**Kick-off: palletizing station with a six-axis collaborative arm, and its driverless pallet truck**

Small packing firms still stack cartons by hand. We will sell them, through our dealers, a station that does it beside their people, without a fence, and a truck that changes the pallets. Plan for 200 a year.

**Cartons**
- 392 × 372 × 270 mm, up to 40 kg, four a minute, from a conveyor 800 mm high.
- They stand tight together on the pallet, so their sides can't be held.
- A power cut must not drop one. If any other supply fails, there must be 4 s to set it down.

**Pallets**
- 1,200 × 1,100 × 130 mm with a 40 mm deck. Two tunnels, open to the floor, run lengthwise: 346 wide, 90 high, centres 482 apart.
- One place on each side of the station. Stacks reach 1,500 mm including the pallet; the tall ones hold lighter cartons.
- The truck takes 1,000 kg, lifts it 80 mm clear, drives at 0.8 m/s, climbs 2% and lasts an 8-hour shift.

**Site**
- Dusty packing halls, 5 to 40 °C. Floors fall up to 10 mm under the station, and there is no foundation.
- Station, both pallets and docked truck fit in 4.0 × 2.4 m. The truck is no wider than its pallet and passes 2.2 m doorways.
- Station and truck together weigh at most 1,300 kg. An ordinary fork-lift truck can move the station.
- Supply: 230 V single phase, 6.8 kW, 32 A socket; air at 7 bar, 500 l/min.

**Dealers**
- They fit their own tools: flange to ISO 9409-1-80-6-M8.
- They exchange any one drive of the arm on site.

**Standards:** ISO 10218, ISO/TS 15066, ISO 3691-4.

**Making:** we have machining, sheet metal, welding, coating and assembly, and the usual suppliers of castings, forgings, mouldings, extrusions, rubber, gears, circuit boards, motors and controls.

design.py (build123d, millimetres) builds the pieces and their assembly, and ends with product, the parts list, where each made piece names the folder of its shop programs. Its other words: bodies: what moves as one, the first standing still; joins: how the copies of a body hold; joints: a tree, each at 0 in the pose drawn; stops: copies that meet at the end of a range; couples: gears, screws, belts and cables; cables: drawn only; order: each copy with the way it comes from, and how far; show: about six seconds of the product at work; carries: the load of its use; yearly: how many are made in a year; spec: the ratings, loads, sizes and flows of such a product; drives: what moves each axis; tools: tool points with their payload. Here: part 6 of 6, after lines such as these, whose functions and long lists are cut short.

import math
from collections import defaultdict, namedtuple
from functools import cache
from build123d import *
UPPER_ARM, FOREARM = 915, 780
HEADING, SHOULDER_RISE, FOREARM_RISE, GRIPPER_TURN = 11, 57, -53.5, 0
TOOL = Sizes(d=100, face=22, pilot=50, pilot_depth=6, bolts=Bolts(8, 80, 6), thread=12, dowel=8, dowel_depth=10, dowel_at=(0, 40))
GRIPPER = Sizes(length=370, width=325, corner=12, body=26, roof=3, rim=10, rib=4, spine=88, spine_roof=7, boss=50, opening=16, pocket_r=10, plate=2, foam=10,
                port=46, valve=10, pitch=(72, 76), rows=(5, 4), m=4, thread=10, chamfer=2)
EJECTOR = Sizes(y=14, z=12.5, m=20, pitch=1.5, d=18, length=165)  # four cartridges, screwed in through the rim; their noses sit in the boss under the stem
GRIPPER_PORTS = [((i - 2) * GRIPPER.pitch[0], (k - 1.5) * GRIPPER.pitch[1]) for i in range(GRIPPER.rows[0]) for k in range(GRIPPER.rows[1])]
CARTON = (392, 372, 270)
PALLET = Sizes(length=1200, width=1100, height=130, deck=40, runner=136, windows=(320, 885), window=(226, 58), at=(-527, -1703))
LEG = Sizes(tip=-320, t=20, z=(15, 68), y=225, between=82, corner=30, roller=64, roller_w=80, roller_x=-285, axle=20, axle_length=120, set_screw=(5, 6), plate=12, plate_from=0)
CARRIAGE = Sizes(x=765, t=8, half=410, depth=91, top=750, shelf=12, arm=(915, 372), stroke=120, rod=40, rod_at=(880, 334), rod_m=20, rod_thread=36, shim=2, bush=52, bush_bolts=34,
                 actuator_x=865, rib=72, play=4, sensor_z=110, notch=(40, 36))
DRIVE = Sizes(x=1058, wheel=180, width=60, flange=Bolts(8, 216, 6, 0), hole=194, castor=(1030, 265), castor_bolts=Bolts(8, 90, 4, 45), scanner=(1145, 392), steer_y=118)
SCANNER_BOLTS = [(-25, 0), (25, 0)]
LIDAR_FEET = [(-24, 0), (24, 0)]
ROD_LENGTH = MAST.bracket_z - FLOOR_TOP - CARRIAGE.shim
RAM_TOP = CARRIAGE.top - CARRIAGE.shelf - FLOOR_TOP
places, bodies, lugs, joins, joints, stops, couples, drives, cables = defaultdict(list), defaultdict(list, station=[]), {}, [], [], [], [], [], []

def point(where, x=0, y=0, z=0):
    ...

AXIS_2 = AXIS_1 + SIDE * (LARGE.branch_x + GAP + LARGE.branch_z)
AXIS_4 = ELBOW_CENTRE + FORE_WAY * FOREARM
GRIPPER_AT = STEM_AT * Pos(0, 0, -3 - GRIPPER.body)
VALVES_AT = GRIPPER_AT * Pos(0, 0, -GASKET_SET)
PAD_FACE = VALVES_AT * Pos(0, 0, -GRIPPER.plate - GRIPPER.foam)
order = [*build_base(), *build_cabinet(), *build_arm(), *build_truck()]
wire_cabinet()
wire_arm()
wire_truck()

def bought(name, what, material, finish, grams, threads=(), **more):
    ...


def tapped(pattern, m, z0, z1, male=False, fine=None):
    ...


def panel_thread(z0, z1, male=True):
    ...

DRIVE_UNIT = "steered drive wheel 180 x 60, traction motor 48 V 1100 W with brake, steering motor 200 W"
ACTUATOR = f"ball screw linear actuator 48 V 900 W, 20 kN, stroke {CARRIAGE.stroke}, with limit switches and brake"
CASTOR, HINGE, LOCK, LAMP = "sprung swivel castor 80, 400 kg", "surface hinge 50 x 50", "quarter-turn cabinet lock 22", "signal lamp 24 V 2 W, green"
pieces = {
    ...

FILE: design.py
    **bought("Hinge fixed leaf", HINGE, "zinc", "zinc steel", 40), **bought("Hinge door leaf", HINGE, "zinc", "zinc steel", 30),
    **bought("Lock body", LOCK, "zinc", "chrome", 40, panel_thread(0, -15)), **bought("Lock insert", LOCK, "zinc", "chrome", 20, tapped([(0, 0)], 5, -19.8, -8)),
    **bought("Lock tongue", "cranked lock tongue 47, square 8", "steel", "zinc steel", 45),
    **bought("Fork roller", "polyurethane load roller 64 x 80 with ball bearings, bore 20, 550 kg", "polyurethane on steel", "#d9a028 plastic", 1050), **bought("Roller axle", "ISO2338 20x120", "steel", "bright steel", 295),
    **bought("Castor plate", CASTOR, "steel", "zinc steel", 1100), **bought("Castor swivel", CASTOR, "steel", "zinc steel", 2200),
    **bought("Drive ring", DRIVE_UNIT, "cast iron", "black paint", 7000), **bought("Drive gearbox", DRIVE_UNIT, "cast iron", "black paint", 22000),
    **bought("Drive wheel", DRIVE_UNIT, "polyurethane on iron", "#d9a028 plastic", 5000),
    **bought("Lift actuator", ACTUATOR, "aluminium", "aluminium", 11000), **bought("Lift ram", ACTUATOR, "steel", "chrome", 3500, tapped([(0, 0)], 12, RAM_TOP, RAM_TOP - 28)),
    **bought("Guide bush", "flanged bronze bush 40 x 52 x 44, lined with PTFE, two holes", "bronze", "bronze", 420),
    **bought("Rod shim", "pack of shim rings DIN 988 25 x 36, 2 thick", "steel", "bright steel", 8),
    **bought("Guide rod", f"hardened ground shaft 40 x {ROD_LENGTH}, tapped M{CARRIAGE.rod_m}", "hardened shaft steel", "chrome", 8100,
             tapped([(0, 0)], CARRIAGE.rod_m, 0, CARRIAGE.rod_thread) + tapped([(0, 0)], CARRIAGE.rod_m, ROD_LENGTH, ROD_LENGTH - CARRIAGE.rod_thread)),
    **bought("Truck controller", "vehicle controller with three servo drives, fuse and 24 V converter, 48 V", "aluminium", "aluminium", 4000),
    **bought("Battery", "lithium iron phosphate battery 48 V 50 Ah with plug, fuse, protection and thermistor", "steel", "dark grey paint", 24000),
    **bought("Safety scanner", "safety laser scanner 24 V 5 W in its guard", "aluminium", "white plastic", 1300, tapped(SCANNER_BOLTS, 6, 0, -12)),
    **bought("Lidar", "navigation lidar 24 V 8 W", "aluminium", "#3a3c40 plastic", 350, tapped(LIDAR_FEET, 4, 0, 9)),
    **bought("Signal pod", "warning lamp 24 V 6 W", "PC", "white plastic", 600), **bought("Speaker", "loudspeaker 60 x 60, 8 ohm 5 W", "steel", "black paint", 90),
    **bought("Camera", "depth camera 24 V 4 W", "aluminium", "white plastic", 450),
    **bought("Pallet", "plastic pallet 1200 x 1100 x 130", "HDPE", "#1c1c1e plastic", 16000, prop=True), **bought("Carton", "carton of goods", "card", "#e04a22 paint", 40000, prop=True)}


def arm_pose(swing, out, height, tilt=0):
    """The joints that put axis 4 so far out and so high, with the carton square to the pallet."""
    rise = height - AXIS_2.Z
    span, slope = math.hypot(out, rise), math.degrees(math.atan2(rise, out))
    over, under = (math.degrees(math.acos((a * a + span * span - b * b) / (2 * a * span))) for a, b in ((UPPER_ARM, FOREARM), (FOREARM, UPPER_ARM)))
    shoulder, elbow = SHOULDER_RISE - slope - over, over + under - SHOULDER_RISE + FOREARM_RISE
    return {name: round(angle, 2) for name, angle in {"J1": swing, "J2": shoulder, "J3": elbow, "J4": shoulder + elbow, "J5": tilt, "J6": -swing}.items()}


def cycle():
    """While the truck squares up the pallet, the arm brings a carton from the line; then it sets the carton down."""
    swing, out, run = 83, 1210, 500
    down = PALLET.height + 1 + CARTON[2] + AXIS_4.Z - PAD_FACE.position.Z
    wheels = {"drive wheel": DRIVE.wheel, "left roller": LEG.roller, "right roller": LEG.roller}

    def truck(way):
        return {"travel": way, **{name: round(math.degrees(2 * way / d)) for name, d in wheels.items()}}

    return [({**arm_pose(0, 1000, 1750), "fork lift": CARRIAGE.stroke}, 1.5), ({**arm_pose(45, 1100, 1600, 12), **truck(run)}, 1.2),
            ({**arm_pose(swing, out, 1400), **truck(0)}, 1.7), ({**arm_pose(swing, out, 1000), "fork lift": 0}, 1.4), (arm_pose(swing, out, down), 1)]


product = {
    "name": "Palletizing station with a six-axis collaborative arm and pallet truck",
    "yearly": 200,
    "pieces": pieces, "bodies": bodies, "joins": joins, "joints": joints, "stops": stops, "couples": couples, "drives": drives, "cables": cables, "order": order,
    # With the payload J2 holds 1180 N m at the pallet's far corner and 1345 with the arm level and straight; its steady rating is 1440
    "tools": [{"on": "Foam pad-1", "at": point(PAD_FACE), "payload_kg": 40}],
    "show": [{"move": move, "seconds": seconds} for move, seconds in cycle()],
    "carries": [{"on": ["Fork-1", "Fork-2"], "newtons": 10000}],
    "spec": {"grams": 1075000,
             "volts": 230, "watts": 6800, "mates": [["Tool flange-1", f"PCD {TOOL.bolts.pcd}"]],
             "flows": [{"of": "air", "bar": -0.35, "in": point(VALVES_AT, *GRIPPER_PORTS[0], -1), "out": point(GRIPPER_AT, GRIPPER.length / 2 - 2, EJECTOR.y, EJECTOR.z), "bore": 4}]},
}
